Subject: DC gear motor with encoder for a classroom robot

Hello,

We supply wheel drives to a large maker of classroom robots and need a DC gear motor with an optical encoder, 100,000 a year. Our customer reopens the price every year. We aim for 5.80 euros delivered in the first year and 3% less in each of the next two.

It runs at 12 V from our reversing bridge, which is good for 1.2 A and cuts off after 2 s of stall. We need 126 rpm free (within 10%), 0.083 N m continuously on no more than 3.6 W, and 0.41 N m stalled. Pupils shove the robots about, which can put 0.78 N m on the shaft for a moment. The wheel loads the shaft with 10 N, 8 mm in front of the mounting face. Use is indoors, 5 to 40 °C, with floor dust, for 300 hours at rated torque.

Our firmware expects a 34:1 reduction and two channels of 334 lines per motor turn. The encoder gets 5 V and up to 30 mA.

The bracket exists. It has two M3 screws 17 mm apart that reach 4 mm into the unit, and takes a locating boss 7 mm across and 2.5 mm high. The wheel fits a 4 mm D-shaft, 3.5 mm across the flat, standing 12 mm out, with at least 7 mm of flat. The first 45 mm behind the face sits in a 25.2 mm bore. Behind that there is room to 25 mm from the axis and to 75 mm from the face. Mass: 110 g at most. Leads: at least 150 mm, ending in a six-way PH plug of 2.0 mm pitch.

We assume you work as small-motor makers do, with winding, presswork, machining, grinding, moulding of plastics and metal powders, and zinc and aluminium casting, plus suppliers for heat treatment, plating, magnets, bearings, springs, electronics and cable sets.

Regards,
Purchasing, drive units

# The design

**Thirty-four to one inside a 25.2 mm bore**

The bracket's bore is the hardest limit. Motor, gearbox and output have to share one centre line, because there is no room beside them. That rules out a worm drive, whose motor would lie across the bore.

With spur gears on pins beside the axis, three stages need about 3.2:1 each. At module 0.4 that is a 10-tooth pinion and a 32-tooth wheel, 8.4 mm between centres. The wheel would reach 8.4 + 6.7 = 15 mm from the axis. Four stages need 24-tooth wheels, and with a wall the case comes to nearly 26 mm. Module 0.35 would shrink it, but raises the output tooth's stress by about 30%. Five stages fit: 12:22, 12:20, 10:22, 10:22 and 10:23 give 34.01. The widest wheel reaches 11.26 mm in a chamber of 11.5 mm, inside a 25 mm case.

Two planetary stages would also fit and carry more. They need six planets with their pins, two carriers and a ring gear. I need four clusters and two pins, so the price decides for spur gears.

12 + 20 and 10 + 22 both make 32 teeth, so the three middle meshes share one centre distance of 6.4 mm. Clusters 1 and 3 run on pin A, 2 and 4 on pin B. The fourth has a neck that passes through a web, so the output gear gets its own chamber in front. Neighbouring wheels stand 0.6 mm apart, twice the 0.3 mm of end play on each pin.

A pinion hard against its wheel leaves a hob nowhere to run out. The gears are therefore metal injection mouldings in 42CrMo4, dense enough for loaded roots. Each is gated across its bore, where reaming removes the scar.

**Holding the pins and the wheel**

The pins must stay parallel under load, and at 0.78 N m the output tooth carries 0.78 / 0.0046 = 170 N. Plastic housings would creep. Aluminium would save mass, but zinc fills walls of about 0.8 mm more readily and is kinder to the dies at this volume. I use three zinc castings: front plate, sleeve with web, and adapter plate. Only the fits and threads are machined. A 23.4 mm register with 0.03 mm of play centres the sleeve, and pin A clocks it.

The wheel's 10 N hangs in front of the face, so the output shaft needs a second bearing. It runs in a flanged bush in the front plate and on a 2 mm stub in the web. With the gear's load at rated torque, the web bush sees about 25 N on some 3 mm², or 8 MPa at 0.013 m/s. Oiled sintered bronze takes that, and ball bearings would only add cost. The front bush also stands 2.5 mm out and serves as the locating boss. Its press size of 7.02 mm would be 0.02 mm over what the bracket takes, so the part that stands out is sized to 6.95 mm. That costs the bush a sizing die of its own.

The shaft is headed from 420 stainless steel. Its hard knurl, 4.1 mm across, bites into the softer gear, and a shoulder behind the gear takes a pull on the wheel.

**A rotor that draws one ampere**

The free speed asks for 126 × 34.01 = 4,285 rpm at the rotor. Stall torque and the bridge point to about 12 ohms. Ferrite arcs 2.5 mm thick leave room for a core 16.6 mm across with a 0.4 mm air gap. Neodymium would make it smaller, but length is not short and money is.

A tooth 3.8 mm wide in a 14 mm stack carries 93 µWb at 1.75 T. With 290 turns a tooth in delta, the constant is 290 × 93 µWb × 0.955 = 25.8 mN m per ampere. Three coils of 17.4 ohms give 11.6 ohms between segments, and the brushes bring that to about 12.

At 0.3 A the rotor makes 7.7 mN m, about 6.5 after its own friction. The rated 0.083 N m then needs 38% from the train, and stall needs 49%. Five greased meshes at a cautious 90% each leave 59%.

Plain metal brushes would be cheaper, but 300 hours at free speed is about 1,200 km of sliding on a 5 mm commutator. I fit copper-graphite carbons with 1 mm to wear, on phosphor bronze leaves.

The can is drawn from 1 mm steel. Lanced stops locate the magnets, and a hairpin spring holds them there while the glue sets. The moulded end cap seats on a step in the can's mouth, so staking the rim puts no force on the magnets. Both rotor bushes are the same bought part, and both end washers are alike.

**Keeping 334 lines under the sensor**

The firmware counts motor turns, so the code wheel sits on the rotor's rear end. A standard module reads 150 lines an inch, which puts 334 lines at a radius of 9.0 mm and makes a 22 mm film wheel. The sensor has to stand beside it, so the board has a lobe behind the can, where the bracket leaves room.

The location chain is short. The board's hole fits the end cap's bearing boss with 0.05 mm of play, and two pegs under the sensor fit the board as closely. The film has about 0.9 mm on each side in the fork.

An enclosed encoder would keep dust out, but it adds a cover and a joint. I leave it open for now, despite the floor dust. If it loses counts in the dust test, it needs that cover, which isn't in the model yet.

Six wires are soldered along the lobe's edge. A hot-melt bead covers the wires where they leave their pads, so they flex beyond the solder. None crosses a moving part.

**Closing it up**

The armature is wound and soldered first, then goes into the can with the cap, and the rim is staked. The pinion is pressed on, then the wired board is soldered to the terminals, and the hub follows, because its flange would not pass through the board's hole. For both presses the shaft's other end stands on an anvil. The film slides into the fork sideways, then drops onto its hub. Two countersunk M2 screws hold the adapter plate to the can. One lies under the first wheel, where a raised head would rub.

The output parts and the greased clusters stack up from the front plate. The motor is lowered onto the pins, and two M2 × 18 screws from the front close everything. Those screws reopen the gearbox for new grease. The staked motor is replaced whole.

**Against the brief**

- Speed: 125 rpm calculated against 126 ± 10%; to be tested.
- 0.083 N m within 3.6 W: enough on paper. 0.41 N m stalled: enough cold, not shown warm. At 40 °C copper has 8% more resistance and ferrite 4% less flux, so stall needs 55% of the train, against a guessed 59%. The winding's own heat comes on top and must be worked out; if it takes the rest, the coils need thicker wire, within the bridge's 1.2 A. Both hang on the train's efficiency and are to be tested.
- Current: 12 V / 12 ohms = 1.0 A, or 1.06 A at 5 °C, against 1.2 A: met in a stall. Two seconds of it make 24 J, and two thirds go into one coil of 1.6 g, which warms by about 26 K. A reversal at full speed would briefly draw nearly 2 A, so the bridge must brake first. That has to be asked of the buyer and stays open.
- 0.78 N m: the shaft sees at most 93 MPa in torsion. I estimate 720 MPa at the output gear's roots against a yield of about 950. The web bush then carries about 136 N, or 45 MPa. Teeth, the gear's knurled joint, the pin seats and this bush are to be tested.
- 10 N wheel load: met, with 8 MPa in the web bush at rated torque, where oiled bronze usually bears about 14.
- Reduction and lines: met, 34.01 and 334. Encoder supply: met, about 25 mA.
- Bracket: the M3 threads are 17 mm apart and 4.5 mm deep, and the shaft stands 12.1 mm out with 8 mm of flat, both met. The boss is 2.5 mm high and 6.95 mm across, 0.05 mm under what the bracket takes, also met. Its fit in the bracket's hole is to be tested. The shaft is 3.5 mm across the flat, met, but 3.95 mm in diameter; its play must be checked against the tolerance of the wheel's 4 mm bore.
- Room: met. 25.0 mm in the bore, 22.5 mm from the axis at the board's corner, 66.5 mm behind the face.
- Mass: met, 99 g. Leads: met, about 190 mm with the six-way plug.
- 300 hours, floor dust and 5 to 40 °C: to be tested.
- Price: not costed, so neither 5.80 euros nor the two 3% cuts are shown; both must be worked out before release. Spur clusters, plain bushes, ferrite, shared parts and as-cast surfaces serve it.

The weak spots are my own trades. The open encoder can collect dust. Tooth play adds up to about 1.1° at the wheel, which the encoder cannot see. The can gives the motor screws only 1.6 mm of thread. Brush force halves as the carbon wears. Nothing holds the wheel without current.

design.py (build123d, millimetres) builds the pieces and their assembly, and ends with product, the parts list, where each made piece names the folder of its shop programs. Its other words: bodies: what moves as one, the first standing still; joins: how the copies of a body hold; joints: a tree, each at 0 in the pose drawn; couples: gears, screws, belts and cables; springs: their two ends; cables: drawn only; order: each copy with the way it comes from, and how far; show: about six seconds of the product at work; stands: false if it is held, hung or bolted down; mounted: what a wall, door or bench holds; in_place: wound, tied or threaded where it sits; yearly: how many are made in a year; spec: the ratings, loads, sizes and flows of such a product; drives: what moves each axis; tools: tool points with their payload. Part 1 of 2:

FILE: design.py
"""Gear motor: 12 V, 34:1, 126 rpm, with a 334-line optical encoder."""

import math

from build123d import *


# A name that ends in _Z is a depth behind the mounting face; one in _AT is an angle about the axis, seen from the rear.

ROLL_AT = -17
FLAT_AT = -40
MOTOR_AT = -45  # the terminals, from the screw recesses
MOTOR_SCREW_AT = -35  # their tips point into the gaps between the magnets
SENSOR_AT = -126

# Fits
SPINDLE_D = 2  # rotor shaft, gear pins and the output shaft's stub
RUN_D = SPINDLE_D + 0.03
TIGHT_D = SPINDLE_D - 0.02
KNURL_D, KNURL_BORE = 2.1, 2.05  # core and insulators pass over the ground journals and bite on the knurl between them
PRESS, BUSH_GRIP = 0.03, 0.02
END_PLAY = 0.05  # in front of each piece of a stack; the rest of the stack's play lies behind it
LEAD = 0.3  # lead-in chamfers
SMALL_LEAD = 0.15
DRAFT_OUT, DRAFT_IN, DRAFT_CORE = 0.5, 1, 3
REAM_STOCK, CAST_STOCK = 0.4, 0.25

# Gearbox castings
BOX_D, BOX_L = 25, 21
FRONT_T, ADAPTER_T = 4, 4
ADAPTER_Z = BOX_L - ADAPTER_T
SLEEVE_L = ADAPTER_Z - FRONT_T
EDGE_R, ROOT_R = 0.3, 0.35
HOLE_R = 8.5  # mounting holes, long screws and motor screws
MOUNT_D, MOUNT_DEPTH, MOUNT_BOSS_D, MOUNT_CORE_D = 3, 4.5, 5.2, 2
RECESS_D, RECESS_DEPTH = 4.7, 2.4
RECESS_BOSS_D, RECESS_BOSS_Z = 6, 3.9
SCREW_D, SCREW_CLEAR_D, SCREW_BOSS_D, SCREW_BOSS_Z = 2, 2.3, 5, 16.5
LONG_SCREW_L, MOTOR_SCREW_L = 18, 4
SCREW_HEAD_D, SCREW_HEAD_H = 4, 1.6
SUNK_HEAD_D, SUNK_HEAD_H, COUNTERSINK_D = 3.8, 1.2, 4  # one of the motor screws lies under the first wheel
SPIGOT_H, POCKET_R = 1, 10.7
REGISTER_D, REGISTER_PLAY, REGISTER_DEPTH = 23.4, 0.03, 1.3  # centres the sleeve on the front plate; pin A clocks it
REAR_SPIGOT_H, REAR_SPIGOT_PLAY = 0.7, 0.1  # as cast; both gear pins locate the adapter plate
FRONT_FLOOR, ADAPTER_FLOOR = 3, 2
CHAMBER_R, WEB_Z, WEB_T = 11.5, 8.2, 1.3
NECK_HOLE_D, WEB_BOSS_D, PILOT_D = 5.8, 3, 6

# Gear pins: A carries clusters 1 and 3, B clusters 2 and 4
PIN_L, PIN_Z, PIN_BOSS_D = 18, 1.9, 3.6
PIN_HOLE_Z, PIN_DRILL_D = 1.3, 1.8
PIN_A_R, PIN_A_AT = 6.2, 108

# Teeth as (number, module, shift): 12:22, 12:20, 10:22, 10:22 and 10:23 give 34.01 to 1
PRESSURE_ANGLE, BACKLASH, ROOT_CLEARANCE = 20, 0.05, 0.12
FINE, MODULE, SHIFT = 0.35, 0.4, 0.35
MOTOR_TEETH, OUTPUT_TEETH = (12, FINE, 0.45), (23, MODULE, -SHIFT)
WHEEL_TEETH = {1: (22, FINE, SHIFT), 2: (20, MODULE, -SHIFT), 3: (22, MODULE, -SHIFT), 4: (22, MODULE, -SHIFT)}
PINION_TEETH = {1: (12, MODULE, SHIFT), 2: (10, MODULE, SHIFT), 3: (10, MODULE, SHIFT), 4: (10, MODULE, SHIFT)}
WHEEL_W = {1: 1.4, 2: 1.4, 3: 1.6, 4: 1.8}
PINION_W = {1: 2.25, 2: 2.45, 3: 2.45, 4: 3.2}  # neighbouring wheels stand 0.6 apart, twice the end play
NECK_D, NECK_L = 5.2, 1.85  # cluster 4 reaches through the web
THRUST_HUB_D, THRUST_HUB_L = 3, 0.3  # bears on the next pinion inside its roots
CLUSTER_L = {n: PINION_W[n] + NECK_L * (n == 4) + WHEEL_W[n] + THRUST_HUB_L for n in WHEEL_W}
FRONT_BOSS_Z, WEB_BOSS_Z, REAR_BOSS_Z = 4.7, 9.7, 18.3  # each pin's stack has 0.3 of end play
CLUSTER_Z = {4: FRONT_BOSS_Z + END_PLAY, 3: WEB_BOSS_Z + END_PLAY}
CLUSTER_Z |= {n - 2: z + CLUSTER_L[n] + END_PLAY for n, z in CLUSTER_Z.items()}
MOTOR_PINION_Z, MOTOR_PINION_W = 16.5, 2  # 0.4 behind the second wheel when both have floated toward each other
SPACER_Z, SPACER_D, SPACER_L = CLUSTER_Z[2] + CLUSTER_L[2] + END_PLAY, 3.2, 2
PIN_B_R = MODULE * (PINION_TEETH[4][0] + OUTPUT_TEETH[0]) / 2
PIN_SPAN = MODULE * (PINION_TEETH[3][0] + WHEEL_TEETH[4][0]) / 2
PIN_B_AT = PIN_A_AT - math.degrees(math.acos((PIN_A_R**2 + PIN_B_R**2 - PIN_SPAN**2) / (2 * PIN_A_R * PIN_B_R)))

SHAFT_D, SHAFT_OUT, FLAT_L, FLAT_ACROSS = 3.95, 12.1, 8, 3.5
BUSH_D, BUSH_BORE, BUSH_OUT, BUSH_NOSE_R = 7, 4, 2.5, 0.5
BOSS_D = 6.95  # the part of the bush that stands out; its press size would not enter the bracket
BUSH_FLANGE_D, BUSH_FLANGE_T = 7.9, 1
THRUST_Z, THRUST_D, THRUST_BORE, THRUST_T = FRONT_FLOOR + BUSH_FLANGE_T, 7, 4.2, 0.3
GEAR_Z, GEAR_W, GEAR_HUB_D, GEAR_HUB_L = THRUST_Z + THRUST_T + END_PLAY, 2.5, 6.4, 0.6
SEAT_D, SEAT_L, GEAR_BORE = 4.1, 2.65, 4.03  # the hard knurl bites into the softer gear
SHOULDER_D, SHOULDER_T, SHOULDER_ROOM_D = 5.2, 0.5, 5.5  # behind the gear; leaves 0.25 of end play
STUB_Z, STUB_L = GEAR_Z + SEAT_L + SHOULDER_T, 2.2

# Small flanged bushes in the web, the can and the end cap
SMALL_BUSH_D, SMALL_FLANGE_D, SMALL_FLANGE_T = 4, 5.5, 0.5
WEB_BUSH_L, ROTOR_BUSH_L = WEB_T, 2.5

# Can and magnets; angles count from the terminals
CAN_D, CAN_L = 24.4, 30.8
CAN_T, CAN_CORNER_R = 1, 0.5
CAN_BORE = CAN_D - 2 * CAN_T
COLLAR_D, COLLAR_H, COLLAR_R = PILOT_D - 0.06, 2.2, 0.2
MOUTH_R = COLLAR_R + CAN_T
SPOT_FACE_D, SPOT_FACE = 5.7, 0.7  # seats the front bush's flange in the collar's rounded mouth
STEP_D, STEP_DEPTH = 23.2, 2.2  # centres and seats the end cap
BURR_D, BURR_H = 2.7, 1.6  # the screw holes are extruded inward, as high as their own metal gives
GAP_AT = 27  # the gap between the magnets
LANCE_AT, LANCE_W, LANCE_FROM, LANCE_TO, LANCE_IN = 31, 2.8, 1, 2.2, 0.8
SIDE_STOP_W, SIDE_STOP_TO = 1.5, 5  # the two lances opposite the spring reach round the magnets' corners
STAKE_AT, STAKE_W, STAKE_L, STAKE_DEPTH, LUG_H = 20.5, 3, 1.2, 0.6, 0.8
MAGNET_Z, MAGNET_L, MAGNET_T, MAGNET_ARC = BOX_L + LANCE_TO, 20, 2.5, 130
SPRING_WIRE, SPRING_LEG = 0.8, 15
SPRING_Z = MAGNET_Z + MAGNET_L - SPRING_LEG  # its tips are flush with the magnets' ends
SPRING_SEAT_R = (CAN_BORE - SPRING_WIRE) / 2  # the magnets' slanted ends wedge its legs against the can
SPRING_HALF_ANGLE = math.radians(90 - MAGNET_ARC / 2) - math.asin(SPRING_WIRE / 2 / SPRING_SEAT_R)
SPRING_R = SPRING_SEAT_R * math.sin(SPRING_HALF_ANGLE)

# Armature: the teeth stay under 1.8 T; three coils in delta give 12 ohms and 26 mN m an ampere
POLES, LAMINATIONS, LAMINATION_T = 3, 28, 0.5
CORE_D, CORE_HUB_D, TOOTH_W, SHOE_T, SHOE_ARC, CORE_CORNER_R = 16.6, 5.8, 3.8, 1.3, 100, 0.3
CORE_L = LAMINATIONS * LAMINATION_T
LOCK_D, LOCK_H, LOCK_R, LOCK_GRIP = 0.8, 0.25, 5, 0.02  # a half-sheared peg in each tooth locks the stack and keys the rear insulator
LINER_T, LINER_L, LINER_PLAY, LINER_ARC = 0.125, CORE_L - 0.1, 0.02, 27
INSULATOR_T, INSULATOR_LAP, INSULATOR_SLEEVE_D, INSULATOR_L = 0.7, 0.15, 4.2, 3.55
LIP_T, LIP_H, LIP_ARC = 0.8, 1.8, 60
INSULATOR_R = CORE_D / 2 - SHOE_T + LIP_T  # 0.5 inside the core's rim, so that the gate's vestige stays out of the air gap
COIL_TURNS, COIL_WIRE = 290, 0.13
COIL_BUILD, END_TURN_BUILD, COIL_FROM, COIL_TO = 2.5, 2.2, 2.7, 6.65
WASHER_D, WASHER_BORE, WASHER_T = 3.8, 2.1, 0.25
FRONT_BUSH_Z = BOX_L + SPOT_FACE
FRONT_WASHER_Z = FRONT_BUSH_Z + SMALL_FLANGE_T + END_PLAY
CORE_Z = FRONT_WASHER_Z + WASHER_T + END_PLAY + INSULATOR_L
STACK_ROOM = 0.2  # takes up the stack's scatter: the commutator is bonded at a gauge length, which leaves 0.25 of end play
COMMUTATOR_Z, COMMUTATOR_L = CORE_Z + CORE_L + INSULATOR_L + STACK_ROOM, 4.85
BARREL_D, COMMUTATOR_FLANGE_D, COMMUTATOR_FLANGE_T = 4.4, 7.4, 1.2
SEGMENT_T, SEGMENT_L, SEGMENT_ARC, RISER_W, RISER_R = 0.3, 3.5, 108, 1.2, 6.3
TANG_W, TANG_FROM, TANG_L = 0.6, 5, 0.7  # the riser's neck, outside the varistor, round which the coil ends are wrapped
SEGMENT_Z = COMMUTATOR_Z + COMMUTATOR_FLANGE_T
COMMUTATOR_D = BARREL_D + 2 * SEGMENT_T
COMMUTATOR_AT = 60 - GAP_AT  # a brush bridges a coil when its tooth faces the middle of a magnet
KEY_W, KEY_H, KEY_FROM, KEY_PLAY = 1.3, 0.8, 1.25, 0.1  # times the commutator to the rear insulator, and so to the core
RING_Z, RING_D, RING_T = SEGMENT_Z + 2 * SEGMENT_T, 7, 0.8
RING_BORE = COMMUTATOR_D + 0.03  # leaves a glue line
VARISTOR_D, VARISTOR_BORE, VARISTOR_T = 9.5, 7.3, 0.7

# End cap, cover, terminals and brushes
COVER_T, COVER_PLAY = 0.5, 0.1
CAP_T, CAP_WALL, CAP_PLAY, CAP_GRIP = 1.2, 0.9, 0.07, 0.06
CAP_Z = BOX_L + CAN_L - STEP_DEPTH
COVER_Z, RIM_PROUD = CAP_Z + CAP_T, STEP_DEPTH - CAP_T - COVER_T
SKIRT_GAP = 0.5  # the skirt stands clear of the magnets
SKIRT_L = CAP_Z - MAGNET_Z - MAGNET_L - SKIRT_GAP
FINGER_L, FINGER_ARC, FINGER_TAPER = 3.5, 48, (1, 2)
CAP_BOSS_D, CAP_BOSS_L = 6.15, 4.1
TERMINAL_R, TERMINAL_T, TERMINAL_W, TERMINAL_L, TERMINAL_EYE_D = 9.15, 0.5, 1.8, 7.3, 0.8
FOOT_W, FOOT_L = 3, 3.1
CHEEK_T, CHEEK_L = 1, 3.4  # traps the brush's root against the terminal's foot
POST_W, POST_L = 2.3, 3.6
POSTS_AT = [0, 180, SENSOR_AT - MOTOR_AT]  # the board rests on them: one at each terminal, one under the sensor
BRUSH_T, BRUSH_W, BRUSH_BEND_R, BRUSH_ROOT, BRUSH_TIP, BRUSH_Z = 0.12, 2, 0.4, 1.2, 1.2, 47.6
CARBON_W, CARBON_T, CARBON_L = 1.5, 1.4, 1.8  # pressed on with 0.14 N when new, and half of that when 1 mm is worn away
TENON_W, TENON_T, TENON_L = 1.1, 0.8, 0.5
LEAF_Y = -COMMUTATOR_D / 2 - CARBON_L
LIFT_XY, LIFT_W, LIFT_L = (4.8, -3.3), 1, 2.8  # pins through these slots hold the brushes open while the cap goes on

# Encoder; on the board x points to the sensor
BOARD_Z, BOARD_T, BOARD_R, BOARD_BACK = 52.5, 1.2, 12, -5.5
BOARD_HOLE_D = CAP_BOSS_D + 0.05  # centres on the bearing boss
LOBE = [(6, -13.2), (18.6, -13.2), (20, -4.8), (20, 4.8), (16.6, 10.3), (0, 10.3)]
SLOT_W, SLOT_L = 1, 2.3
WAYS, PITCH, WIRE_D, WIRE_CORE_D, WIRE_HOLE_D = 6, 2, 1.3, 0.6, 0.8
WIRE_PADS = [(17.4 - k * PITCH, -11.7) for k in range(WAYS)]
BEAD_W, BEAD_H = 2.6, 2.2
LEAD_W, LEAD_OUT, LEAD_HOLE_D = 0.45, 1, 0.8
SENSOR_PINS = [(18.2, -1.9), (16.2, -0.65), (18.2, 0.65), (16.2, 1.9)]
SOLDER_RING, SOLDER_H = 0.4, 0.7
SENSOR_PEGS, PEG_D, PEG_L, PEG_HOLE_D = [(7.9, -4), (7.9, 4)], 1.5, 1, 1.55  # locate the optics on the track
SENSOR_Z = BOARD_Z + BOARD_T
SENSOR_FROM, SENSOR_TO, SENSOR_W, SENSOR_H = 6.6, 19.2, 11, 12.8
RIB_W, RIB_H, RIB_L = 5.4, 0.4, 7
EAR_FROM, EAR_TO, EAR_W, EAR_T, EAR_HOLE_D, EAR_HOLE_Y = 12.4, 16.6, 20.2, 2, 2.1, 7.7
FORK_FROM, FORK_W, FORK_END = 3.9, 2, 11.6
WHEEL_Z, WHEEL_D, WHEEL_T = 58.5, 22, 0.18
LINES, LINES_AN_INCH, TRACK_W, LINE_DEPTH = 334, 150, 2.2, 0.04
TRACK_R = LINES * 25.4 / LINES_AN_INCH / (2 * math.pi)  # where the lines have the sensor's pitch
HUB_D, HUB_L, HUB_FLANGE_D, HUB_FLANGE_T, HUB_SPIGOT_D, HUB_SPIGOT_L, WHEEL_BORE = 4.5, 4, 8, 0.8, 3.96, 0.5, 4
ROTOR_SHAFT_L = WHEEL_Z + HUB_SPIGOT_L - MOTOR_PINION_Z
KNURL_SPAN = (CORE_Z - INSULATOR_L + 0.5 - MOTOR_PINION_Z, CORE_Z + CORE_L + INSULATOR_L - 0.5 - MOTOR_PINION_Z)

# Plug: JST PHR-6, for a PH header of 2.0 pitch
PLUG_W, PLUG_T, PLUG_L, PLUG_FLANGE_W, PLUG_FLANGE_T, PLUG_FLANGE_L = 11.8, 3.4, 6.85, 13.8, 4.5, 0.9
CAVITY_W, CAVITY_T, CAVITY_FLOOR, PIN_ENTRY = 1.5, 2, 0.6, 0.8
LATCH_W, LATCH_FROM, LATCH_L, LATCH_GAP = 1, 2.2, 3, 0.2
CONTACT_L, CONTACT_T = 5.7, 0.2
CONTACT_X = [(k - (WAYS - 1) / 2) * PITCH for k in range(WAYS)]
PLUG_XY, PLUG_HEADING, PLUG_LEAN = (-48, -9.6), 58, 18
PLUG_HEIGHT = (PLUG_FLANGE_W * math.cos(math.radians(PLUG_LEAN)) + PLUG_T * math.sin(math.radians(PLUG_LEAN))) / 2
PLUG_PLACE = Pos(*PLUG_XY, PLUG_HEIGHT) * Rot(0, 0, PLUG_HEADING) * Rot(PLUG_LEAN, 0, 0) * Rot(0, 90, 0)

# The wires' loop from the board to the plug, in the order of their pads
WIRES = {
    "black": [(-29, 49.5, 8.1), (-35.1, 43.4, 6), (-40.8, 34.3, 8.6), (-41.1, 25.9, 11.2), (-38.3, 19.5, 11.5), (-33.4, 16.6, 9.2),
              (-26.5, 17, 6.3), (-19, 19.3, 5.4), (-12.1, 28.1, 5.2), (-10.6, 39.9, 3.2), (-18.8, 54.4, 4.2), (-25.7, 55.7, 8),
              (-30.7, 51.1, 10.4), (-34, 41.1, 12.7), (-35.6, 30.2, 12.9), (-38.4, 21, 10.3), (-40.8, 12.5, 8), (-41.7, 2.9, 11)],
    "white": [(-29, 50.1, 6.5), (-36, 44.3, 5.1), (-42.1, 35, 8.4), (-42.6, 25.9, 11.4), (-39.9, 19.2, 11.2), (-34.5, 15.4, 9.3),
              (-26.7, 15.3, 6.6), (-19.3, 18.1, 4.2), (-13.4, 27, 3.9), (-12.1, 38.2, 4.3), (-16.5, 56, 4), (-27.9, 59.1, 3.7),
              (-34.3, 54.1, 5.9), (-37.8, 43.5, 9), (-39.6, 33, 9), (-41.5, 24.3, 6.9), (-42.6, 13.7, 6.7), (-42.4, 3.5, 9.3)],
    "green": [(-29.3, 49.9, 4.8), (-36.7, 43.8, 3.7), (-41.4, 35, 6.7), (-41.8, 27.7, 8.8), (-39.1, 21.8, 8.8), (-32.6, 18, 9),
              (-25.3, 18.6, 6.5), (-19.4, 21.7, 3.8), (-12.2, 31.9, 2.4), (-12.4, 40.5, 2.8), (-20.5, 56, 2.1), (-26.8, 57.8, 4.6),
              (-32.4, 54.1, 5.9), (-34.4, 42.8, 9.5), (-35.5, 32, 8.6), (-37.7, 21.2, 7.4), (-39.2, 11.3, 7.7), (-41.4, 3, 6.6)],
    "red": [(-29.2, 50.5, 3.3), (-37.8, 44, 2.6), (-42.9, 34, 6.3), (-43.5, 24.8, 9.6), (-40.6, 17.7, 10.8), (-34.8, 13.9, 8.9),
            (-26.7, 14.6, 5.3), (-19.8, 18.5, 2.7), (-13, 26.1, 2.4), (-9.7, 36, 1.9), (-16.5, 54.5, 2.9), (-27.3, 55.8, 5.2),
            (-31.6, 52.5, 7.3), (-33.8, 41.9, 11), (-36.3, 32, 10), (-39.2, 22.5, 7.3), (-40.8, 11.2, 6.6), (-42.5, 3.7, 7.4)],
    "orange": [(-28.5, 48.7, 3.8), (-37.5, 41.7, 2.5), (-42.9, 33.3, 4.8), (-43.8, 23.9, 8.3), (-41, 16.3, 10), (-34.9, 12.4, 8.9),
               (-26.8, 13.1, 6.2), (-19.2, 16.9, 3.2), (-14, 23.2, 1.1), (-11.4, 36.3, 0.9), (-17.5, 55.3, 0.9), (-29.1, 57.5, 1.6),
               (-33.8, 53.7, 4), (-34.3, 43, 8), (-37, 33.6, 6.7), (-40.1, 23.4, 5.6), (-41.1, 12.6, 5.2), (-42.8, 4.3, 5.3)],
    "yellow": [(-28.7, 49, 2.3), (-38.4, 42.1, 1.4), (-44.1, 32.8, 3.9), (-44.9, 23.4, 7.1), (-41.3, 14.4, 9.6), (-34.6, 10.6, 8.5),
               (-26.5, 12.3, 4.9), (-20, 16.9, 1.6), (-15.8, 22.7, 0.8), (-13.3, 34.4, 1.3), (-21.1, 51.3, 0.9), (-27.5, 53.7, 2.1),
               (-32.8, 51.5, 3.3), (-36.2, 43.8, 7.1), (-37, 32.4, 8.6), (-38.9, 23.1, 4.9), (-43.5, 15.4, 1), (-44.7, 6.7, 1.6)],
}
WIRE_FINISH = {"black": "#202024", "white": "#f2f2f4", "green": "#14a890", "red": "#c8283a", "orange": "#f08a30", "yellow": "#f5cf32"}
PLUG_WAYS = ["black", "white", "red", "green", "orange", "yellow"]
WIRE_EXIT = [-0.9, 0, -0.4]  # along the rear of the board

UP = (Align.CENTER, Align.CENTER, Align.MIN)


def tan(degrees):
    return math.tan(math.radians(degrees))


def polar(r, degrees):
    return r * math.cos(math.radians(degrees)), r * math.sin(math.radians(degrees))


PIN_A, PIN_B = polar(PIN_A_R, PIN_A_AT), polar(PIN_B_R, PIN_B_AT)
LONG_SCREWS = [polar(HOLE_R, a) for a in (0, 180)]
MOUNTS = [polar(HOLE_R, a) for a in (90, 270)]
MOTOR_SCREWS = [polar(HOLE_R, MOTOR_SCREW_AT + a) for a in (0, 180)]
CAN_HOLES = [polar(HOLE_R, MOTOR_SCREW_AT - MOTOR_AT + a) for a in (0, 180)]
LANCES = [GAP_AT + side * LANCE_AT + half for half in (0, 180) for side in (-1, 1)]
SIDE_STOPS = [GAP_AT + 180 + side * (90 - MAGNET_ARC / 2 - math.degrees(SIDE_STOP_W / CAN_D)) for side in (-1, 1)]
LOCKS = [polar(LOCK_R, k * 360 / POLES) for k in range(POLES)]
STAKES = [side * STAKE_AT + half for half in (0, 180) for side in (-1, 1)]
TERMINALS_AT = [MOTOR_AT - SENSOR_AT + half for half in (0, 180)]  # on the board
FRONT_MOUTH_R = REGISTER_D / 2 - CAST_STOCK
SPIGOT_R = (REGISTER_D - REGISTER_PLAY) / 2
COUNTERSINK_DEPTH = (COUNTERSINK_D - SCREW_CLEAR_D) / 2
REAR_MOUTH_R = CHAMBER_R + (ADAPTER_Z - WEB_Z - WEB_T) * tan(DRAFT_IN)
SLEEVE_REAR_R = BOX_D / 2 - SLEEVE_L * tan(DRAFT_OUT)


def section(points, radii=None):
    """A half section [(r, z), ...] to revolve about z; radii rounds corners by their number."""
    with BuildSketch(Plane.XZ) as sketch:
        Polygon(*points, align=None)
        for corner, radius in (radii or {}).items():
            fillet(sketch.vertices().sort_by_distance((*points[corner], 0))[0], radius)
    return sketch.sketch


def post(d, start, end, draft):
    """A boss or core pin, d across at its free end and wider by its draft toward its start."""
    return section([(0, start), (d / 2 + abs(end - start) * tan(draft), start), (d / 2, end), (0, end)])


def cast_boss(d, floor, end):
    """A drafted boss with a rounded root, sunk into the floor that it stands on."""
    root, sunk = d / 2 + abs(end - floor) * tan(DRAFT_CORE), floor - math.copysign(LEAD, end - floor)
    return section([(0, sunk), (root + ROOT_R, sunk), (root + ROOT_R, floor), (root, floor), (d / 2, end), (0, end)], {3: ROOT_R})


def place_round(half_section, places, mode=Mode.ADD):
    """Adds or cuts a round feature at each place."""
    feature = Solid.revolve(half_section.face(), 360, Axis.Z)
    with Locations(*places):
        add(feature, mode=mode)


def bore(d, start, end, lead=0):
    """A hole from start to end, with a lead-in at its start."""
    way = math.copysign(lead, end - start)
    mouth = [(d / 2 + lead, start), (d / 2, start + way)] if lead else [(d / 2, start)]
    return section([(0, start), *mouth, (d / 2, end), (0, end)])


def arc_strip(inner, outer, arc, at=0):
    """A part of a ring, centred on the angle at."""
    with BuildSketch() as sketch:
        with BuildLine():
            ends = [at - arc / 2, at, at + arc / 2]
            inside = ThreePointArc(*[polar(inner, a) for a in ends])
            outside = ThreePointArc(*[polar(outer, a) for a in ends])
            Line(inside @ 0, outside @ 0)
            Line(inside @ 1, outside @ 1)
        make_face()
    return sketch.sketch


def ring(outer, inner, thickness):
    with BuildPart() as part:
        with BuildSketch():
            Circle(outer / 2)
            Circle(inner / 2, mode=Mode.SUBTRACT)
        extrude(amount=thickness)
    return part.part


def turned(profile):
    with BuildPart() as part:
        revolve(section(profile), Axis.Z)
    return part.part


# Gearbox


def front_plate_casting():
    rim, spigot, top, lead = BOX_D / 2, SPIGOT_R + CAST_STOCK, FRONT_T + SPIGOT_H, LEAD + CAST_STOCK
    with BuildPart() as part:
        revolve(section([(0, 0), (rim - FRONT_T * tan(DRAFT_OUT), 0), (rim, FRONT_T), (spigot, FRONT_T),
                         (spigot - SPIGOT_H * tan(DRAFT_IN), top - lead), (spigot - lead, top), (POCKET_R, top),
                         (POCKET_R - 2 * tan(DRAFT_CORE), FRONT_FLOOR), (0, FRONT_FLOOR)], {1: EDGE_R, 7: ROOT_R}), Axis.Z)
        place_round(cast_boss(RECESS_BOSS_D, FRONT_FLOOR, RECESS_BOSS_Z), LONG_SCREWS)
        place_round(cast_boss(MOUNT_BOSS_D, FRONT_FLOOR, MOUNT_DEPTH), MOUNTS)
        place_round(cast_boss(PIN_BOSS_D, FRONT_FLOOR, FRONT_BOSS_Z), [PIN_A, PIN_B])
        place_round(post(RECESS_D - 2 * RECESS_DEPTH * tan(DRAFT_CORE), 0, RECESS_DEPTH, DRAFT_CORE), LONG_SCREWS, Mode.SUBTRACT)
        place_round(post(SCREW_CLEAR_D, top, RECESS_DEPTH, DRAFT_CORE), LONG_SCREWS, Mode.SUBTRACT)
        for face in (0, MOUNT_DEPTH):  # a core pin from each half
            place_round(post(MOUNT_CORE_D, face, RECESS_DEPTH, DRAFT_CORE), MOUNTS, Mode.SUBTRACT)
        place_round(post(MOUNT_D - 2 * LEAD, 0, LEAD + SMALL_LEAD, 45), MOUNTS, Mode.SUBTRACT)  # countersinks
        place_round(post(BUSH_D - REAM_STOCK - 0.1, FRONT_FLOOR, 0, DRAFT_CORE), [(0, 0)], Mode.SUBTRACT)
        place_round(post(BUSH_D - REAM_STOCK, FRONT_FLOOR, FRONT_FLOOR - LEAD - REAM_STOCK / 2, 45), [(0, 0)], Mode.SUBTRACT)  # lead-in
    return part.part


def make_front_plate():
    with BuildPart() as part:
        add(front_plate_casting())
        with BuildSketch(Plane.XY.offset(FRONT_T)):
            Circle(BOX_D)
            Circle(SPIGOT_R, mode=Mode.SUBTRACT)
        extrude(amount=SPIGOT_H, mode=Mode.SUBTRACT)
        place_round(bore(BUSH_D, FRONT_FLOOR, 0), [(0, 0)], Mode.SUBTRACT)
        place_round(bore(MOUNT_D, 0, MOUNT_DEPTH), MOUNTS, Mode.SUBTRACT)
        place_round(bore(PIN_DRILL_D, FRONT_BOSS_Z, PIN_HOLE_Z), [PIN_A, PIN_B], Mode.SUBTRACT)
        place_round(bore(TIGHT_D, FRONT_BOSS_Z, PIN_Z, SMALL_LEAD), [PIN_A, PIN_B], Mode.SUBTRACT)
    return part.part


def sleeve_casting():
    """Stands on its front rim."""
    web, back, pad, lead = WEB_Z - FRONT_T, WEB_Z + WEB_T - FRONT_T, WEB_BOSS_Z - FRONT_T, SMALL_LEAD + CAST_STOCK
    with BuildPart() as part:
        revolve(section([(0, web), (FRONT_MOUTH_R - web * tan(DRAFT_IN), web), (FRONT_MOUTH_R, lead), (FRONT_MOUTH_R + lead, 0),
                         (BOX_D / 2 - SMALL_LEAD, 0), (BOX_D / 2, SMALL_LEAD), (SLEEVE_REAR_R, SLEEVE_L), (REAR_MOUTH_R, SLEEVE_L),
                         (CHAMBER_R, back), (0, back)], {1: ROOT_R, 8: ROOT_R}), Axis.Z)
        place_round(post(WEB_BOSS_D, back, pad, 30), [PIN_A])
        place_round(post(NECK_HOLE_D, back, web, DRAFT_CORE), [PIN_B], Mode.SUBTRACT)
        place_round(post(SCREW_CLEAR_D, back, web, DRAFT_CORE), LONG_SCREWS, Mode.SUBTRACT)
        place_round(post(SMALL_BUSH_D - REAM_STOCK, back, web, DRAFT_CORE), [(0, 0)], Mode.SUBTRACT)
    return part.part


def make_sleeve():
    with BuildPart() as part:
        add(sleeve_casting())
        place_round(bore(REGISTER_D, 0, REGISTER_DEPTH), [(0, 0)], Mode.SUBTRACT)
        place_round(bore(SMALL_BUSH_D, WEB_Z - FRONT_T, SLEEVE_L, SMALL_LEAD), [(0, 0)], Mode.SUBTRACT)
        place_round(bore(RUN_D, WEB_Z - FRONT_T, SLEEVE_L, SMALL_LEAD), [PIN_A], Mode.SUBTRACT)
    return part.part


def adapter_plate_casting():
    """The shoulder that meets the sleeve is at z = 0."""
    spigot, height, floor = REAR_MOUTH_R - REAR_SPIGOT_PLAY, REAR_SPIGOT_H, ADAPTER_T - ADAPTER_FLOOR
    with BuildPart() as part:
        revolve(section([(0, floor), (POCKET_R, floor), (POCKET_R + (floor + height) * tan(DRAFT_CORE), -height),
                         (spigot - SMALL_LEAD, -height), (spigot - height * tan(DRAFT_IN), LEAD - height), (spigot, 0), (SLEEVE_REAR_R, 0),
                         (SLEEVE_REAR_R - ADAPTER_T * tan(DRAFT_OUT), ADAPTER_T), (0, ADAPTER_T)], {1: SMALL_LEAD, 7: SMALL_LEAD}), Axis.Z)
        place_round(cast_boss(SCREW_BOSS_D, floor, SCREW_BOSS_Z - ADAPTER_Z), LONG_SCREWS)
        place_round(cast_boss(PIN_BOSS_D - LEAD, floor, REAR_BOSS_Z - ADAPTER_Z), [PIN_A, PIN_B])
        for face, draft in ((floor, 45), (ADAPTER_T, DRAFT_CORE)):  # a countersink from one half, its hole from the other
            place_round(post(SCREW_CLEAR_D, face, floor + COUNTERSINK_DEPTH, draft), MOTOR_SCREWS, Mode.SUBTRACT)
        place_round(post(PILOT_D - REAM_STOCK, ADAPTER_T, floor, DRAFT_CORE), [(0, 0)], Mode.SUBTRACT)
        place_round(post(PILOT_D - REAM_STOCK, ADAPTER_T, ADAPTER_T - 2 * LEAD, 45), [(0, 0)], Mode.SUBTRACT)
    return part.part


def make_adapter_plate():
    with BuildPart() as part:
        add(adapter_plate_casting())
        place_round(bore(PILOT_D, 0, ADAPTER_T), [(0, 0)], Mode.SUBTRACT)
        place_round(bore(RUN_D, REAR_BOSS_Z - ADAPTER_Z, ADAPTER_T, SMALL_LEAD), [PIN_A, PIN_B], Mode.SUBTRACT)
        place_round(bore(SCREW_D, SCREW_BOSS_Z - ADAPTER_Z, ADAPTER_T), LONG_SCREWS, Mode.SUBTRACT)
    return part.part


def teeth(number, module, shift, z=0):
    """An involute spur gear's outline at height z, with a tooth on +x."""
    pitch = module * number / 2
    base = pitch * math.cos(math.radians(PRESSURE_ANGLE))
    tip, root = pitch + module * (1 + shift), pitch - module * (1 - shift) - ROOT_CLEARANCE
    thickness = module * (math.pi / 2 + 2 * shift * tan(PRESSURE_ANGLE)) - BACKLASH / 2

    def involute(r):
        angle = math.acos(base / r)
        return math.tan(angle) - angle

    gap = math.pi / number - thickness / (2 * pitch) - involute(pitch)  # half the angle between two teeth, on the base circle
    heel = root * math.cos(gap) / (1 - math.sin(gap))  # where the fully rounded root runs tangent into the flank
    start = base if base > heel + module / 10 else max(base, heel)
    heel = heel if base > heel + module / 10 else start
    radii = [start + (tip - start) * (k / 4) ** 1.5 for k in range(5)]
    flank = [(r, math.degrees(thickness / (2 * pitch) + involute(pitch) - involute(r))) for r in radii]
    step, foot = 360 / number, flank[0][1]
    with BuildSketch(Plane.XY.offset(z)) as sketch:
        with BuildLine():
            for at in (k * step for k in range(number)):
                rising = Spline(*[polar(r, at - half) for r, half in flank])
                falling = Spline(*[polar(r, at + half) for r, half in flank])
                ThreePointArc(rising @ 1, polar(tip, at), falling @ 1)
                left, right = at + foot, at + step - foot
                if start > heel:
                    Line(polar(start, left), polar(heel, left))
                    Line(polar(heel, right), polar(start, right))
                ThreePointArc(polar(heel, left), polar(root, at + step / 2), polar(heel, right))
        make_face()
    return sketch.sketch


def cluster(n, bore_d=RUN_D):
    """Pinion in front, wheel and thrust hub behind."""
    back = CLUSTER_L[n] - THRUST_HUB_L
    with BuildPart() as part:
        extrude(teeth(*PINION_TEETH[n]), PINION_W[n])
        if n == 4:
            revolve(post(NECK_D, PINION_W[n] + NECK_L, PINION_W[n], DRAFT_IN), Axis.Z)
        extrude(teeth(*WHEEL_TEETH[n], z=back - WHEEL_W[n]), WHEEL_W[n])
        revolve(post(THRUST_HUB_D, back, CLUSTER_L[n], DRAFT_CORE), Axis.Z)
        revolve(bore(bore_d, 0, CLUSTER_L[n], SMALL_LEAD), Axis.Z, mode=Mode.SUBTRACT)
    return part.part


def make_cluster_1(bore_d=RUN_D):
    return cluster(1, bore_d)


def make_cluster_2(bore_d=RUN_D):
    return cluster(2, bore_d)


def make_cluster_3(bore_d=RUN_D):
    return cluster(3, bore_d)


def make_cluster_4(bore_d=RUN_D):
    return cluster(4, bore_d)


def make_motor_pinion(bore_d=TIGHT_D):
    """Left soft, so that its thin rim stretches onto the shaft."""
    with BuildPart() as part:
        extrude(teeth(*MOTOR_TEETH), MOTOR_PINION_W)
        revolve(bore(bore_d, MOTOR_PINION_W, 0, SMALL_LEAD), Axis.Z, mode=Mode.SUBTRACT)
    return part.part


def make_output_gear(bore_d=GEAR_BORE):
    """Its hub runs on the thrust washer; the shaft's shoulder lies in the recess behind."""
    with BuildPart() as part:
        revolve(post(GEAR_HUB_D, GEAR_HUB_L, 0, DRAFT_CORE), Axis.Z)
        extrude(teeth(*OUTPUT_TEETH, z=GEAR_HUB_L), GEAR_W)
        revolve(post(SHOULDER_ROOM_D, GEAR_HUB_L + GEAR_W, SEAT_L, DRAFT_CORE), Axis.Z, mode=Mode.SUBTRACT)
        revolve(bore(bore_d, SEAT_L, 0, LEAD), Axis.Z, mode=Mode.SUBTRACT)
    return part.part


def output_shaft_profile():
    """From the tip to the stub; z = 0 lies in the mounting face. The gear goes on from the tip, over the journal and onto the
    knurled seat, so that the shoulder takes both pull and push."""
    r, seat, shoulder, stub = SHAFT_D / 2, SEAT_D / 2, SHOULDER_D / 2, SPINDLE_D / 2
    front, end = GEAR_Z + SEAT_L, STUB_Z + STUB_L
    return [(0, -SHAFT_OUT), (r - LEAD, -SHAFT_OUT), (r, LEAD - SHAFT_OUT), (r, GEAR_Z), (seat, GEAR_Z + SMALL_LEAD), (seat, front), (shoulder, front),
            (shoulder, STUB_Z), (stub, STUB_Z), (stub, end - LEAD), (stub - LEAD, end), (0, end)]


def make_output_shaft():
    with BuildPart() as part:
        revolve(section(output_shaft_profile()), Axis.Z)
        with Locations((FLAT_ACROSS - SHAFT_D / 2, 0, -SHAFT_OUT)):
            Box(SHAFT_D, SHAFT_D, FLAT_L, align=(Align.MIN, Align.CENTER, Align.MIN), mode=Mode.SUBTRACT)
    return part.part


def bush(bore_d, seat_d, length, flange_d, flange_t, lead, nose_r, nose_d=0, nose_l=0):
    """Porous bronze, filled with oil. It is pressed in on a sizing mandrel, and bore_d is its bore after that.
    The flange stands on z = 0; the body, which goes into seat_d, points to -z. Its nose can be sized smaller, to nose_d."""
    inner, outer = bore_d / 2, (seat_d + BUSH_GRIP) / 2
    nose = [(nose_d / 2, -length), (nose_d / 2, nose_l - length), (outer, nose_l - length)] if nose_d else [(outer, -length)]
    with BuildPart() as part:
        revolve(section([(inner + lead, -length), *nose, (outer, 0), (flange_d / 2, 0), (flange_d / 2, flange_t),
                         (inner + SMALL_LEAD, flange_t), (inner, flange_t - SMALL_LEAD), (inner, lead - length)], {1: nose_r}), Axis.Z)
    return part.part


def make_output_bush():
    return bush(BUSH_BORE, BUSH_D, BUSH_OUT + FRONT_FLOOR, BUSH_FLANGE_D, BUSH_FLANGE_T, LEAD, BUSH_NOSE_R,
                BOSS_D, BUSH_OUT + SMALL_LEAD)  # the step lies just inside the plate


def make_web_bush():
    return bush(RUN_D, SMALL_BUSH_D, WEB_BUSH_L, SMALL_FLANGE_D, SMALL_FLANGE_T, SMALL_LEAD, SMALL_LEAD)


def make_rotor_bush():
    return bush(RUN_D, SMALL_BUSH_D, ROTOR_BUSH_L, SMALL_FLANGE_D, SMALL_FLANGE_T, SMALL_LEAD, SMALL_LEAD)


def make_thrust_washer():
    return ring(THRUST_D, THRUST_BORE, THRUST_T)


def make_pin_spacer():
    return ring(SPACER_D, WASHER_BORE, SPACER_L)


def make_gear_pin():
    """ISO 8734 hardened dowel."""
    with BuildPart() as part:
        Cylinder(SPINDLE_D / 2, PIN_L, align=UP)
        chamfer(part.edges().filter_by(GeomType.CIRCLE), LEAD)
    return part.part


def screw(length, head, top, radii=None):
    """M2 with a cross recess; head is the half section from the shank up to the rim of the top face."""
    r, tip = SCREW_D / 2, 0.24
    with BuildPart() as part:
        revolve(section([(0, -length), (r - tip, -length), (r, tip - length), *head, (0, top)], radii), Axis.Z)
        for plane in (Plane.XZ, Plane.YZ):
            with BuildSketch(plane):
                Polygon((-1.1, top), (-0.4, top - 1.1), (0.4, top - 1.1), (1.1, top), align=None)
            extrude(amount=0.25, both=True, mode=Mode.SUBTRACT)
    return part.part


def make_long_screw():
    """ISO 7045, pan head."""
    return screw(LONG_SCREW_L, [(SCREW_D / 2, 0), (SCREW_HEAD_D / 2, 0), (SCREW_HEAD_D / 2, SCREW_HEAD_H)], SCREW_HEAD_H, {5: 0.9})


def make_motor_screw():
    """ISO 7046, countersunk."""
    rim = (SUNK_HEAD_D - SCREW_D) / 2 - SUNK_HEAD_H
    return screw(MOTOR_SCREW_L, [(SCREW_D / 2, -SUNK_HEAD_H), (SUNK_HEAD_D / 2, rim), (SUNK_HEAD_D / 2, 0)], 0)


# Motor


def can_cup():
    """The drawn cup with its bearing collar, tapped holes and stepped mouth; its front face is at z = 0."""
    outer, inner, collar, seat = CAN_D / 2, CAN_BORE / 2, COLLAR_D / 2, SMALL_BUSH_D / 2
    with BuildPart() as part:
        revolve(section([(seat, -COLLAR_H), (collar, -COLLAR_H), (collar, 0), (outer, 0), (outer, CAN_L), (inner, CAN_L), (inner, CAN_T), (seat, CAN_T)],
                        {2: COLLAR_R, 3: CAN_CORNER_R + CAN_T, 6: CAN_CORNER_R, 7: MOUTH_R}), Axis.Z)
        place_round(post(BURR_D, CAN_T, BURR_H, 0), CAN_HOLES)
        place_round(bore(SCREW_D, 0, BURR_H), CAN_HOLES, Mode.SUBTRACT)
        place_round(bore(STEP_D, CAN_L, CAN_L - STEP_DEPTH), [(0, 0)], Mode.SUBTRACT)
        place_round(bore(SPOT_FACE_D, CAN_T, SPOT_FACE), [(0, 0)], Mode.SUBTRACT)
    return part.part


def lance(end):
    """The hollow outside the wall, and the stop that it raises inside."""
    faces = ((CAN_D / 2, LANCE_IN), (CAN_BORE / 2, LANCE_IN * CAN_D / CAN_BORE))
    return [[(r - depth, LANCE_FROM), (r + 0.1, LANCE_FROM), (r + 0.1, end), (r - depth, end)] for r, depth in faces]


def make_can():
    """Four lances stop the magnets' ends, and two of them their sides too; four stakes in the rim close over the cover."""
    outer, step = CAN_D / 2, STEP_D / 2
    dent = [(outer, CAN_L - STAKE_L), (outer + 1, CAN_L - STAKE_L), (outer + 1, CAN_L), (outer - STAKE_DEPTH, CAN_L)]
    stake = [(step - LUG_H, CAN_L - RIM_PROUD), (step + 0.1, CAN_L - RIM_PROUD), (step, CAN_L), (step - LUG_H, CAN_L)]
    forms = [(LANCES, LANCE_W, *lance(LANCE_TO)), (SIDE_STOPS, SIDE_STOP_W, *lance(SIDE_STOP_TO)), (STAKES, STAKE_W, dent, stake)]
    with BuildPart() as part:
        add(can_cup())
        for angles, width, hollow, bulge in forms:
            arc = math.degrees(width / outer)
            for at in angles:
                revolve(section(hollow).rotate(Axis.Z, at - arc / 2), Axis.Z, arc, mode=Mode.SUBTRACT)
                revolve(section(bulge).rotate(Axis.Z, at - arc / 2), Axis.Z, arc)
    return part.part


def make_magnet():
    outer = CAN_BORE / 2 - 0.02  # glue line
    with BuildPart() as part:
        extrude(arc_strip(CAN_BORE / 2 - MAGNET_T, outer, MAGNET_ARC), MAGNET_L, dir=(0, 0, 1))
    return part.part


def make_magnet_spring():
    """A hairpin whose legs push the magnets against their side stops."""
    with BuildPart() as part:
        with BuildLine(Plane.YZ) as path:
            Line((-SPRING_R, SPRING_LEG), (-SPRING_R, 0))
            ThreePointArc((-SPRING_R, 0), (0, -SPRING_R), (SPRING_R, 0))
            Line((SPRING_R, 0), (SPRING_R, SPRING_LEG))
        with BuildSketch(Plane((0, -SPRING_R, SPRING_LEG))):
            Circle(SPRING_WIRE / 2)
        sweep(path=path.wire())
    return part.part


def make_rotor_shaft():
    """Knurled under the core and the insulators; only the ends beyond the knurl are ground."""
    r, knurl, (start, end) = SPINDLE_D / 2, KNURL_D / 2, KNURL_SPAN
    return turned([(0, 0), (r - SMALL_LEAD, 0), (r, SMALL_LEAD), (r, start), (knurl, start + SMALL_LEAD), (knurl, end - SMALL_LEAD), (r, end),
                   (r, ROTOR_SHAFT_L - SMALL_LEAD), (r - SMALL_LEAD, ROTOR_SHAFT_L), (0, ROTOR_SHAFT_L)])


def star(outer, lap=0):
    """The hub, three teeth and their shoes; lap is how far it stands into the slots all round."""
    inner = CORE_D / 2 - SHOE_T - lap
    with BuildSketch() as sketch:
        Circle(CORE_HUB_D / 2 + lap)
        with PolarLocations(0, POLES):
            Rectangle(inner + LIP_T / 4, TOOTH_W + 2 * lap, align=(Align.MIN, Align.CENTER))
            add(arc_strip(inner, outer, SHOE_ARC))
        fillet(sketch.vertices(), CORE_CORNER_R - lap)
    return sketch.sketch


def make_lamination():
    with BuildPart() as part:
        extrude(star(CORE_D / 2), LAMINATION_T, dir=(0, 0, 1))
        Cylinder(KNURL_BORE / 2, LAMINATION_T, align=UP, mode=Mode.SUBTRACT)
        place_round(bore(LOCK_D, 0, LOCK_H), LOCKS, Mode.SUBTRACT)
        place_round(post(LOCK_D + LOCK_GRIP, LAMINATION_T, LAMINATION_T + LOCK_H, 0), LOCKS)
    return part.part


def liner_run():
    """One half of a liner's outer face, from the middle of the slot's floor: (flat, then a fold's angle and radius) each."""
    floor, flank, roof = CORE_HUB_D / 2 + LINER_PLAY, TOOTH_W / 2 + LINER_PLAY, CORE_D / 2 - SHOE_T - LINER_PLAY
    lean, radius, flat = 90 - 180 / POLES, CORE_CORNER_R, 1.5 * LINER_T
    heel = (floor - flank * math.cos(math.radians(lean))) / math.sin(math.radians(lean))  # along the tooth, where floor and flank meet
    reach = math.hypot(roof - radius, flat)  # from the axis to the centre of the corner under the shoe
    corner = math.degrees(math.asin((flank + radius) / reach))
    bend = radius * tan(lean / 2)
    return [(math.sqrt(heel**2 + flank**2 - floor**2) - bend, lean, radius),
            (reach * math.cos(math.radians(corner)) - heel - bend, 90 + corner + math.degrees(math.asin(flat / reach)), radius),
            (flat, LINER_ARC, roof)]


def make_slot_liner():
    """Polyester film between the core and the wire; it lines the slot on +x, and the insulators shut it in."""
    with BuildPart() as part:
        with BuildSketch():
            with BuildLine():
                tips = []
                for inset in (0, LINER_T):
                    here, way = Vector(CORE_HUB_D / 2 + LINER_PLAY + inset, 0), Vector(0, -1)
                    for flat, angle, radius in liner_run():
                        arc = JernArc(Line(here, here + way * flat) @ 1, way, radius - inset, angle)
                        here, way = arc @ 1, arc % 1
                    tips.append(here)
                Line(*tips)
                mirror(about=Plane.XZ)
            make_face()
        extrude(amount=LINER_L, dir=(0, 0, 1))
    return part.part


def make_insulator():
    """Keeps the wire off the core's edges; its lips hold the end turns in, and its notch takes the commutator's lug."""
    with BuildPart() as part:
        extrude(star(INSULATOR_R, INSULATOR_LAP), INSULATOR_T, dir=(0, 0, 1))
        with BuildSketch(Plane.XY.offset(INSULATOR_T)):
            with PolarLocations(0, POLES):
                add(arc_strip(INSULATOR_R - LIP_T, INSULATOR_R, LIP_ARC))
        extrude(amount=LIP_H, dir=(0, 0, 1))
        revolve(post(INSULATOR_SLEEVE_D, INSULATOR_T, INSULATOR_L, DRAFT_IN), Axis.Z)
        revolve(bore(KNURL_BORE, 0, INSULATOR_L, SMALL_LEAD), Axis.Z, mode=Mode.SUBTRACT)
        place_round(post(LOCK_D + KEY_PLAY, 0, LOCK_H + END_PLAY, DRAFT_CORE), LOCKS, Mode.SUBTRACT)
        with Locations((0, 0, INSULATOR_L)):
            Box(INSULATOR_SLEEVE_D, KEY_W + KEY_PLAY, KEY_H, align=(Align.MIN, Align.CENTER, Align.MAX), mode=Mode.SUBTRACT)
    return part.part


def make_coil():
    """Round the tooth on +x; z = 0 is the middle of the core. Each end is wrapped round the tang of a segment."""
    window = (TOOTH_W + 2 * INSULATOR_LAP, CORE_L + 2 * INSULATOR_T)
    top, tang = window[1] / 2 + END_TURN_BUILD, SEGMENT_Z - CORE_Z - CORE_L / 2
    with BuildPart() as part:
        with BuildSketch(Plane.YZ.offset(COIL_FROM)):
            RectangleRounded(window[0] + 2 * COIL_BUILD, 2 * top, END_TURN_BUILD)
            Rectangle(*window, mode=Mode.SUBTRACT)
        extrude(amount=COIL_TO)
        revolve(section([(0, -top - LEAD), (COIL_TO, -top - LEAD), (COIL_TO, top + LEAD), (0, top + LEAD)], {1: END_TURN_BUILD, 2: END_TURN_BUILD})
                .rotate(Axis.Z, 180), Axis.Z, mode=Mode.INTERSECT)
        for k, side in enumerate((1, -1)):
            turn, r = COMMUTATOR_AT - k * 360 / POLES, TANG_FROM + TANG_L * (1 + 2 * k) / 4
            with BuildSketch(Plane.YZ.rotated((0, 0, turn)).offset(r)), Locations((0, tang + SEGMENT_T / 2)):
                RectangleRounded(TANG_W + 2 * COIL_WIRE, SEGMENT_T + 2 * COIL_WIRE, COIL_WIRE)
                Rectangle(TANG_W, SEGMENT_T, mode=Mode.SUBTRACT)
            extrude(amount=COIL_WIRE * 0.6, both=True)
            start, end = Vector(TANG_FROM, side * window[0] / 4, top - LEAD), Vector(*polar(r, turn), tang - COIL_WIRE * 0.6)
            with BuildSketch(Plane(start, z_dir=end - start)):
                Circle(COIL_WIRE / 2)
            extrude(amount=(end - start).length)
    return part.part


def make_commutator_core(bore_d=RUN_D):
    """Three ribs stand between the segments and take the ring; the lug in front points to a tooth of the core.
    Core and ring are thermosets, which bear the heat of soldering."""
    inner, mouth, barrel, flange = bore_d / 2, RUN_D / 2 + SMALL_LEAD, BARREL_D / 2, COMMUTATOR_FLANGE_D / 2
    with BuildPart() as part:
        revolve(section([(mouth, 0), (flange, 0), (flange, COMMUTATOR_FLANGE_T), (barrel, COMMUTATOR_FLANGE_T),
                         (barrel, COMMUTATOR_L - SMALL_LEAD), (barrel - SMALL_LEAD, COMMUTATOR_L), (inner, COMMUTATOR_L),
                         (inner, mouth - inner)]), Axis.Z)
        with BuildSketch(Plane.XY.offset(COMMUTATOR_FLANGE_T)):
            with PolarLocations(0, POLES, 180 / POLES):
                add(arc_strip(barrel - SMALL_LEAD, COMMUTATOR_D / 2, 360 / POLES - SEGMENT_ARC))
        extrude(amount=RING_Z + RING_T - SEGMENT_Z, dir=(0, 0, 1))
        with PolarLocations(KEY_FROM, 1, -COMMUTATOR_AT):
            Box(KEY_W, KEY_W, KEY_H, align=(Align.MIN, Align.CENTER, Align.MAX))
    return part.part

def segment_bar():
    """A curved bar with its riser."""
    inner, outer, heel = BARREL_D / 2, COMMUTATOR_D / 2, 2 * SEGMENT_T
    profile = section([(inner, 0), (RISER_R, 0), (RISER_R, SEGMENT_T), (outer, SEGMENT_T), (outer, SEGMENT_L), (inner, SEGMENT_L)], {0: heel, 3: SEGMENT_T})
    with BuildPart() as part:
        revolve(profile.rotate(Axis.Z, -SEGMENT_ARC / 2), Axis.Z, SEGMENT_ARC)
        with Locations((0, RISER_W / 2), (0, -RISER_W / 2 - RISER_R)):
            Box(2 * RISER_R, RISER_R, heel, align=Align.MIN, mode=Mode.SUBTRACT)
    return part.part


def make_segment():
    """Bare copper for the carbons; two notches leave the tang for the coil ends."""
    with BuildPart() as part:
        add(segment_bar())
        with Locations((TANG_FROM, TANG_W / 2), (TANG_FROM, -TANG_W / 2 - RISER_W)):
            Box(TANG_L, RISER_W, SEGMENT_T, align=Align.MIN, mode=Mode.SUBTRACT)
    return part.part


def make_commutator_ring():
    inner, outer = RING_BORE / 2, RING_D / 2
    return turned([(inner + SMALL_LEAD, 0), (outer, 0), (outer, RING_T), (inner, RING_T), (inner, SMALL_LEAD)])


def make_varistor():
    return ring(VARISTOR_D, VARISTOR_BORE, VARISTOR_T)


def make_end_washer():
    return ring(WASHER_D, WASHER_BORE, WASHER_T)


def make_end_cap(seat_d=SMALL_BUSH_D):
    """The inner face is at z = 0. The flange is pressed into the can's step, and a tapered finger between the magnets clocks the cap."""
    outer, flange, boss, seat = CAN_BORE / 2 - CAP_PLAY, (STEP_D + CAP_GRIP) / 2, CAP_BOSS_D / 2, seat_d / 2
    reach, (across, along) = SKIRT_L + FINGER_L, FINGER_TAPER
    lean, cheek = reach * tan(DRAFT_OUT), TERMINAL_R - TERMINAL_T / 2 - BRUSH_T
    post_h = BOARD_Z - COVER_Z
    with BuildPart() as part:
        revolve(section([(seat + SMALL_LEAD, 0), (outer - CAP_WALL - 2 * lean, 0), (outer - CAP_WALL - lean, -reach), (outer - lean, -reach),
                         (outer, 0), (flange - SMALL_LEAD, 0), (flange, SMALL_LEAD), (flange, CAP_T), (boss, CAP_T), (boss, CAP_BOSS_L - SMALL_LEAD),
                         (boss - SMALL_LEAD, CAP_BOSS_L), (seat, CAP_BOSS_L), (seat, SMALL_LEAD)], {1: CAP_WALL / 2, 8: COVER_PLAY}), Axis.Z)
        with BuildSketch(Plane.XY.offset(-SKIRT_L)):
            add(arc_strip(CORE_D / 2, CAN_D / 2, 360 - FINGER_ARC, GAP_AT))
        extrude(amount=FINGER_L, dir=(0, 0, -1), mode=Mode.SUBTRACT)
        for side in (-1, 1):
            with BuildSketch(Plane.YZ.rotated((0, 0, GAP_AT + 180 + side * FINGER_ARC / 2)).offset(CORE_D / 2)):
                Polygon((0, along - reach), (-side * across, -reach), (0, -reach), align=None)
            extrude(amount=(CAN_D - CORE_D) / 2, dir=polar(1, GAP_AT + 180 + side * FINGER_ARC / 2), mode=Mode.SUBTRACT)
        for side in (-1, 1):
            extrude(section([(side * r, z) for r, z in ((cheek - CHEEK_T - LEAD, 0), (cheek, 0), (cheek, LEAD - CHEEK_L), (cheek - LEAD, -CHEEK_L),
                                                        (cheek - CHEEK_T, -CHEEK_L))]), FOOT_W / 2, both=True)
        with BuildSketch(Plane.XY.offset(CAP_T)):
            with Locations(*[Rot(0, 0, turn) * Pos(TERMINAL_R, 0) for turn in POSTS_AT]):
                RectangleRounded(POST_W, POST_L, LIP_T)
        extrude(amount=post_h, taper=DRAFT_IN)
        with BuildSketch():
            with PolarLocations(0, 2), Locations(LIFT_XY):
                SlotOverall(LIFT_L, LIFT_W, rotation=90)
        extrude(amount=CAP_T, mode=Mode.SUBTRACT)
        with PolarLocations(TERMINAL_R, 2):
            Box(TERMINAL_T, TERMINAL_W - PRESS, CAP_T + post_h, align=UP, mode=Mode.SUBTRACT)
    return part.part


def make_rear_cover():
    with BuildPart() as part:
        with BuildSketch() as sketch:
            Circle(STEP_D / 2 - COVER_PLAY)
            with Locations(*[Rot(0, 0, turn) * Pos(TERMINAL_R - POST_W / 2 - 2 * COVER_PLAY, 0) for turn in POSTS_AT]):
                Rectangle(2 * POST_W, POST_L + 4 * COVER_PLAY, align=(Align.MIN, Align.CENTER), mode=Mode.SUBTRACT)
            fillet(sketch.vertices(), LEAD)
            Circle(CAP_BOSS_D / 2 + COVER_PLAY, mode=Mode.SUBTRACT)
        extrude(amount=COVER_T)
    return part.part


def terminal_outline():
    """Across and along the blade; the foot's shoulder is at 0."""
    with BuildSketch() as sketch:
        Rectangle(FOOT_W, FOOT_L, align=(Align.CENTER, Align.MAX))
        Rectangle(TERMINAL_W, TERMINAL_L, align=(Align.CENTER, Align.MIN))
        fillet(sketch.vertices().group_by(Axis.Y)[-1], 0.7)
        fillet(sketch.vertices().group_by(Axis.Y)[0], LEAD)
        with Locations((0, TERMINAL_L - TERMINAL_W / 2 - SMALL_LEAD)):
            Circle(TERMINAL_EYE_D / 2, mode=Mode.SUBTRACT)
    return sketch.sketch


def make_terminal():
    with BuildPart() as part:
        with BuildSketch(Plane.YZ):
            add(terminal_outline())
        extrude(amount=TERMINAL_T / 2, both=True)
    return part.part


def make_brush():
    """A leaf from the terminal on +x, with a window for its carbon; it is bent further than it sits."""
    back, face = TERMINAL_R - TERMINAL_T / 2, LEAF_Y
    corners = [(back, BRUSH_ROOT), (back - BRUSH_T, BRUSH_ROOT), (back - BRUSH_T, face), (-BRUSH_TIP, face), (-BRUSH_TIP, face - BRUSH_T), (back, face - BRUSH_T)]
    with BuildPart() as part:
        with BuildSketch() as sketch:
            Polygon(*corners, align=None)
            fillet(sketch.vertices().sort_by_distance((*corners[2], 0))[0], BRUSH_BEND_R)
            fillet(sketch.vertices().sort_by_distance((*corners[5], 0))[0], BRUSH_BEND_R + BRUSH_T)
        extrude(amount=BRUSH_W / 2, both=True)
        with BuildSketch(Plane.XZ):
            SlotOverall(TENON_W, TENON_T)
        extrude(amount=BRUSH_T - face, mode=Mode.SUBTRACT)
    return part.part


def make_carbon():
    """A copper-graphite block, bedded to the commutator, with a tenon for the leaf."""
    with BuildPart() as part:
        with Locations((0, LEAF_Y)):
            Box(CARBON_W, -LEAF_Y, CARBON_T, align=(Align.CENTER, Align.MIN, Align.CENTER))
        Cylinder(COMMUTATOR_D / 2, CARBON_T, mode=Mode.SUBTRACT)
        with BuildSketch(Plane.XZ.offset(-LEAF_Y)):
            SlotOverall(TENON_W, TENON_T)
        extrude(amount=TENON_L)
    return part.part


# Encoder


def board_outline():
    with BuildSketch() as sketch:
        Circle(BOARD_R)
        Polygon((0, -BOARD_R + 1), *LOBE, align=None)
        with Locations((BOARD_BACK, 0)):
            Rectangle(BOARD_R, 3 * BOARD_R, align=(Align.MAX, Align.CENTER), mode=Mode.SUBTRACT)
        fillet(sketch.vertices(), 1)
    return sketch.sketch


def make_board():
    with BuildPart() as part:
        with BuildSketch():
            add(board_outline())
            Circle(BOARD_HOLE_D / 2, mode=Mode.SUBTRACT)
            with Locations(*SENSOR_PEGS):
                Circle(PEG_HOLE_D / 2, mode=Mode.SUBTRACT)
            with PolarLocations(TERMINAL_R, 2, TERMINALS_AT[0]):
                SlotOverall(SLOT_L, SLOT_W, rotation=90, mode=Mode.SUBTRACT)
            with Locations(*WIRE_PADS):
                Circle(WIRE_HOLE_D / 2, mode=Mode.SUBTRACT)
            with Locations(*SENSOR_PINS):
                Circle(LEAD_HOLE_D / 2, mode=Mode.SUBTRACT)
        extrude(amount=BOARD_T)
    return part.part
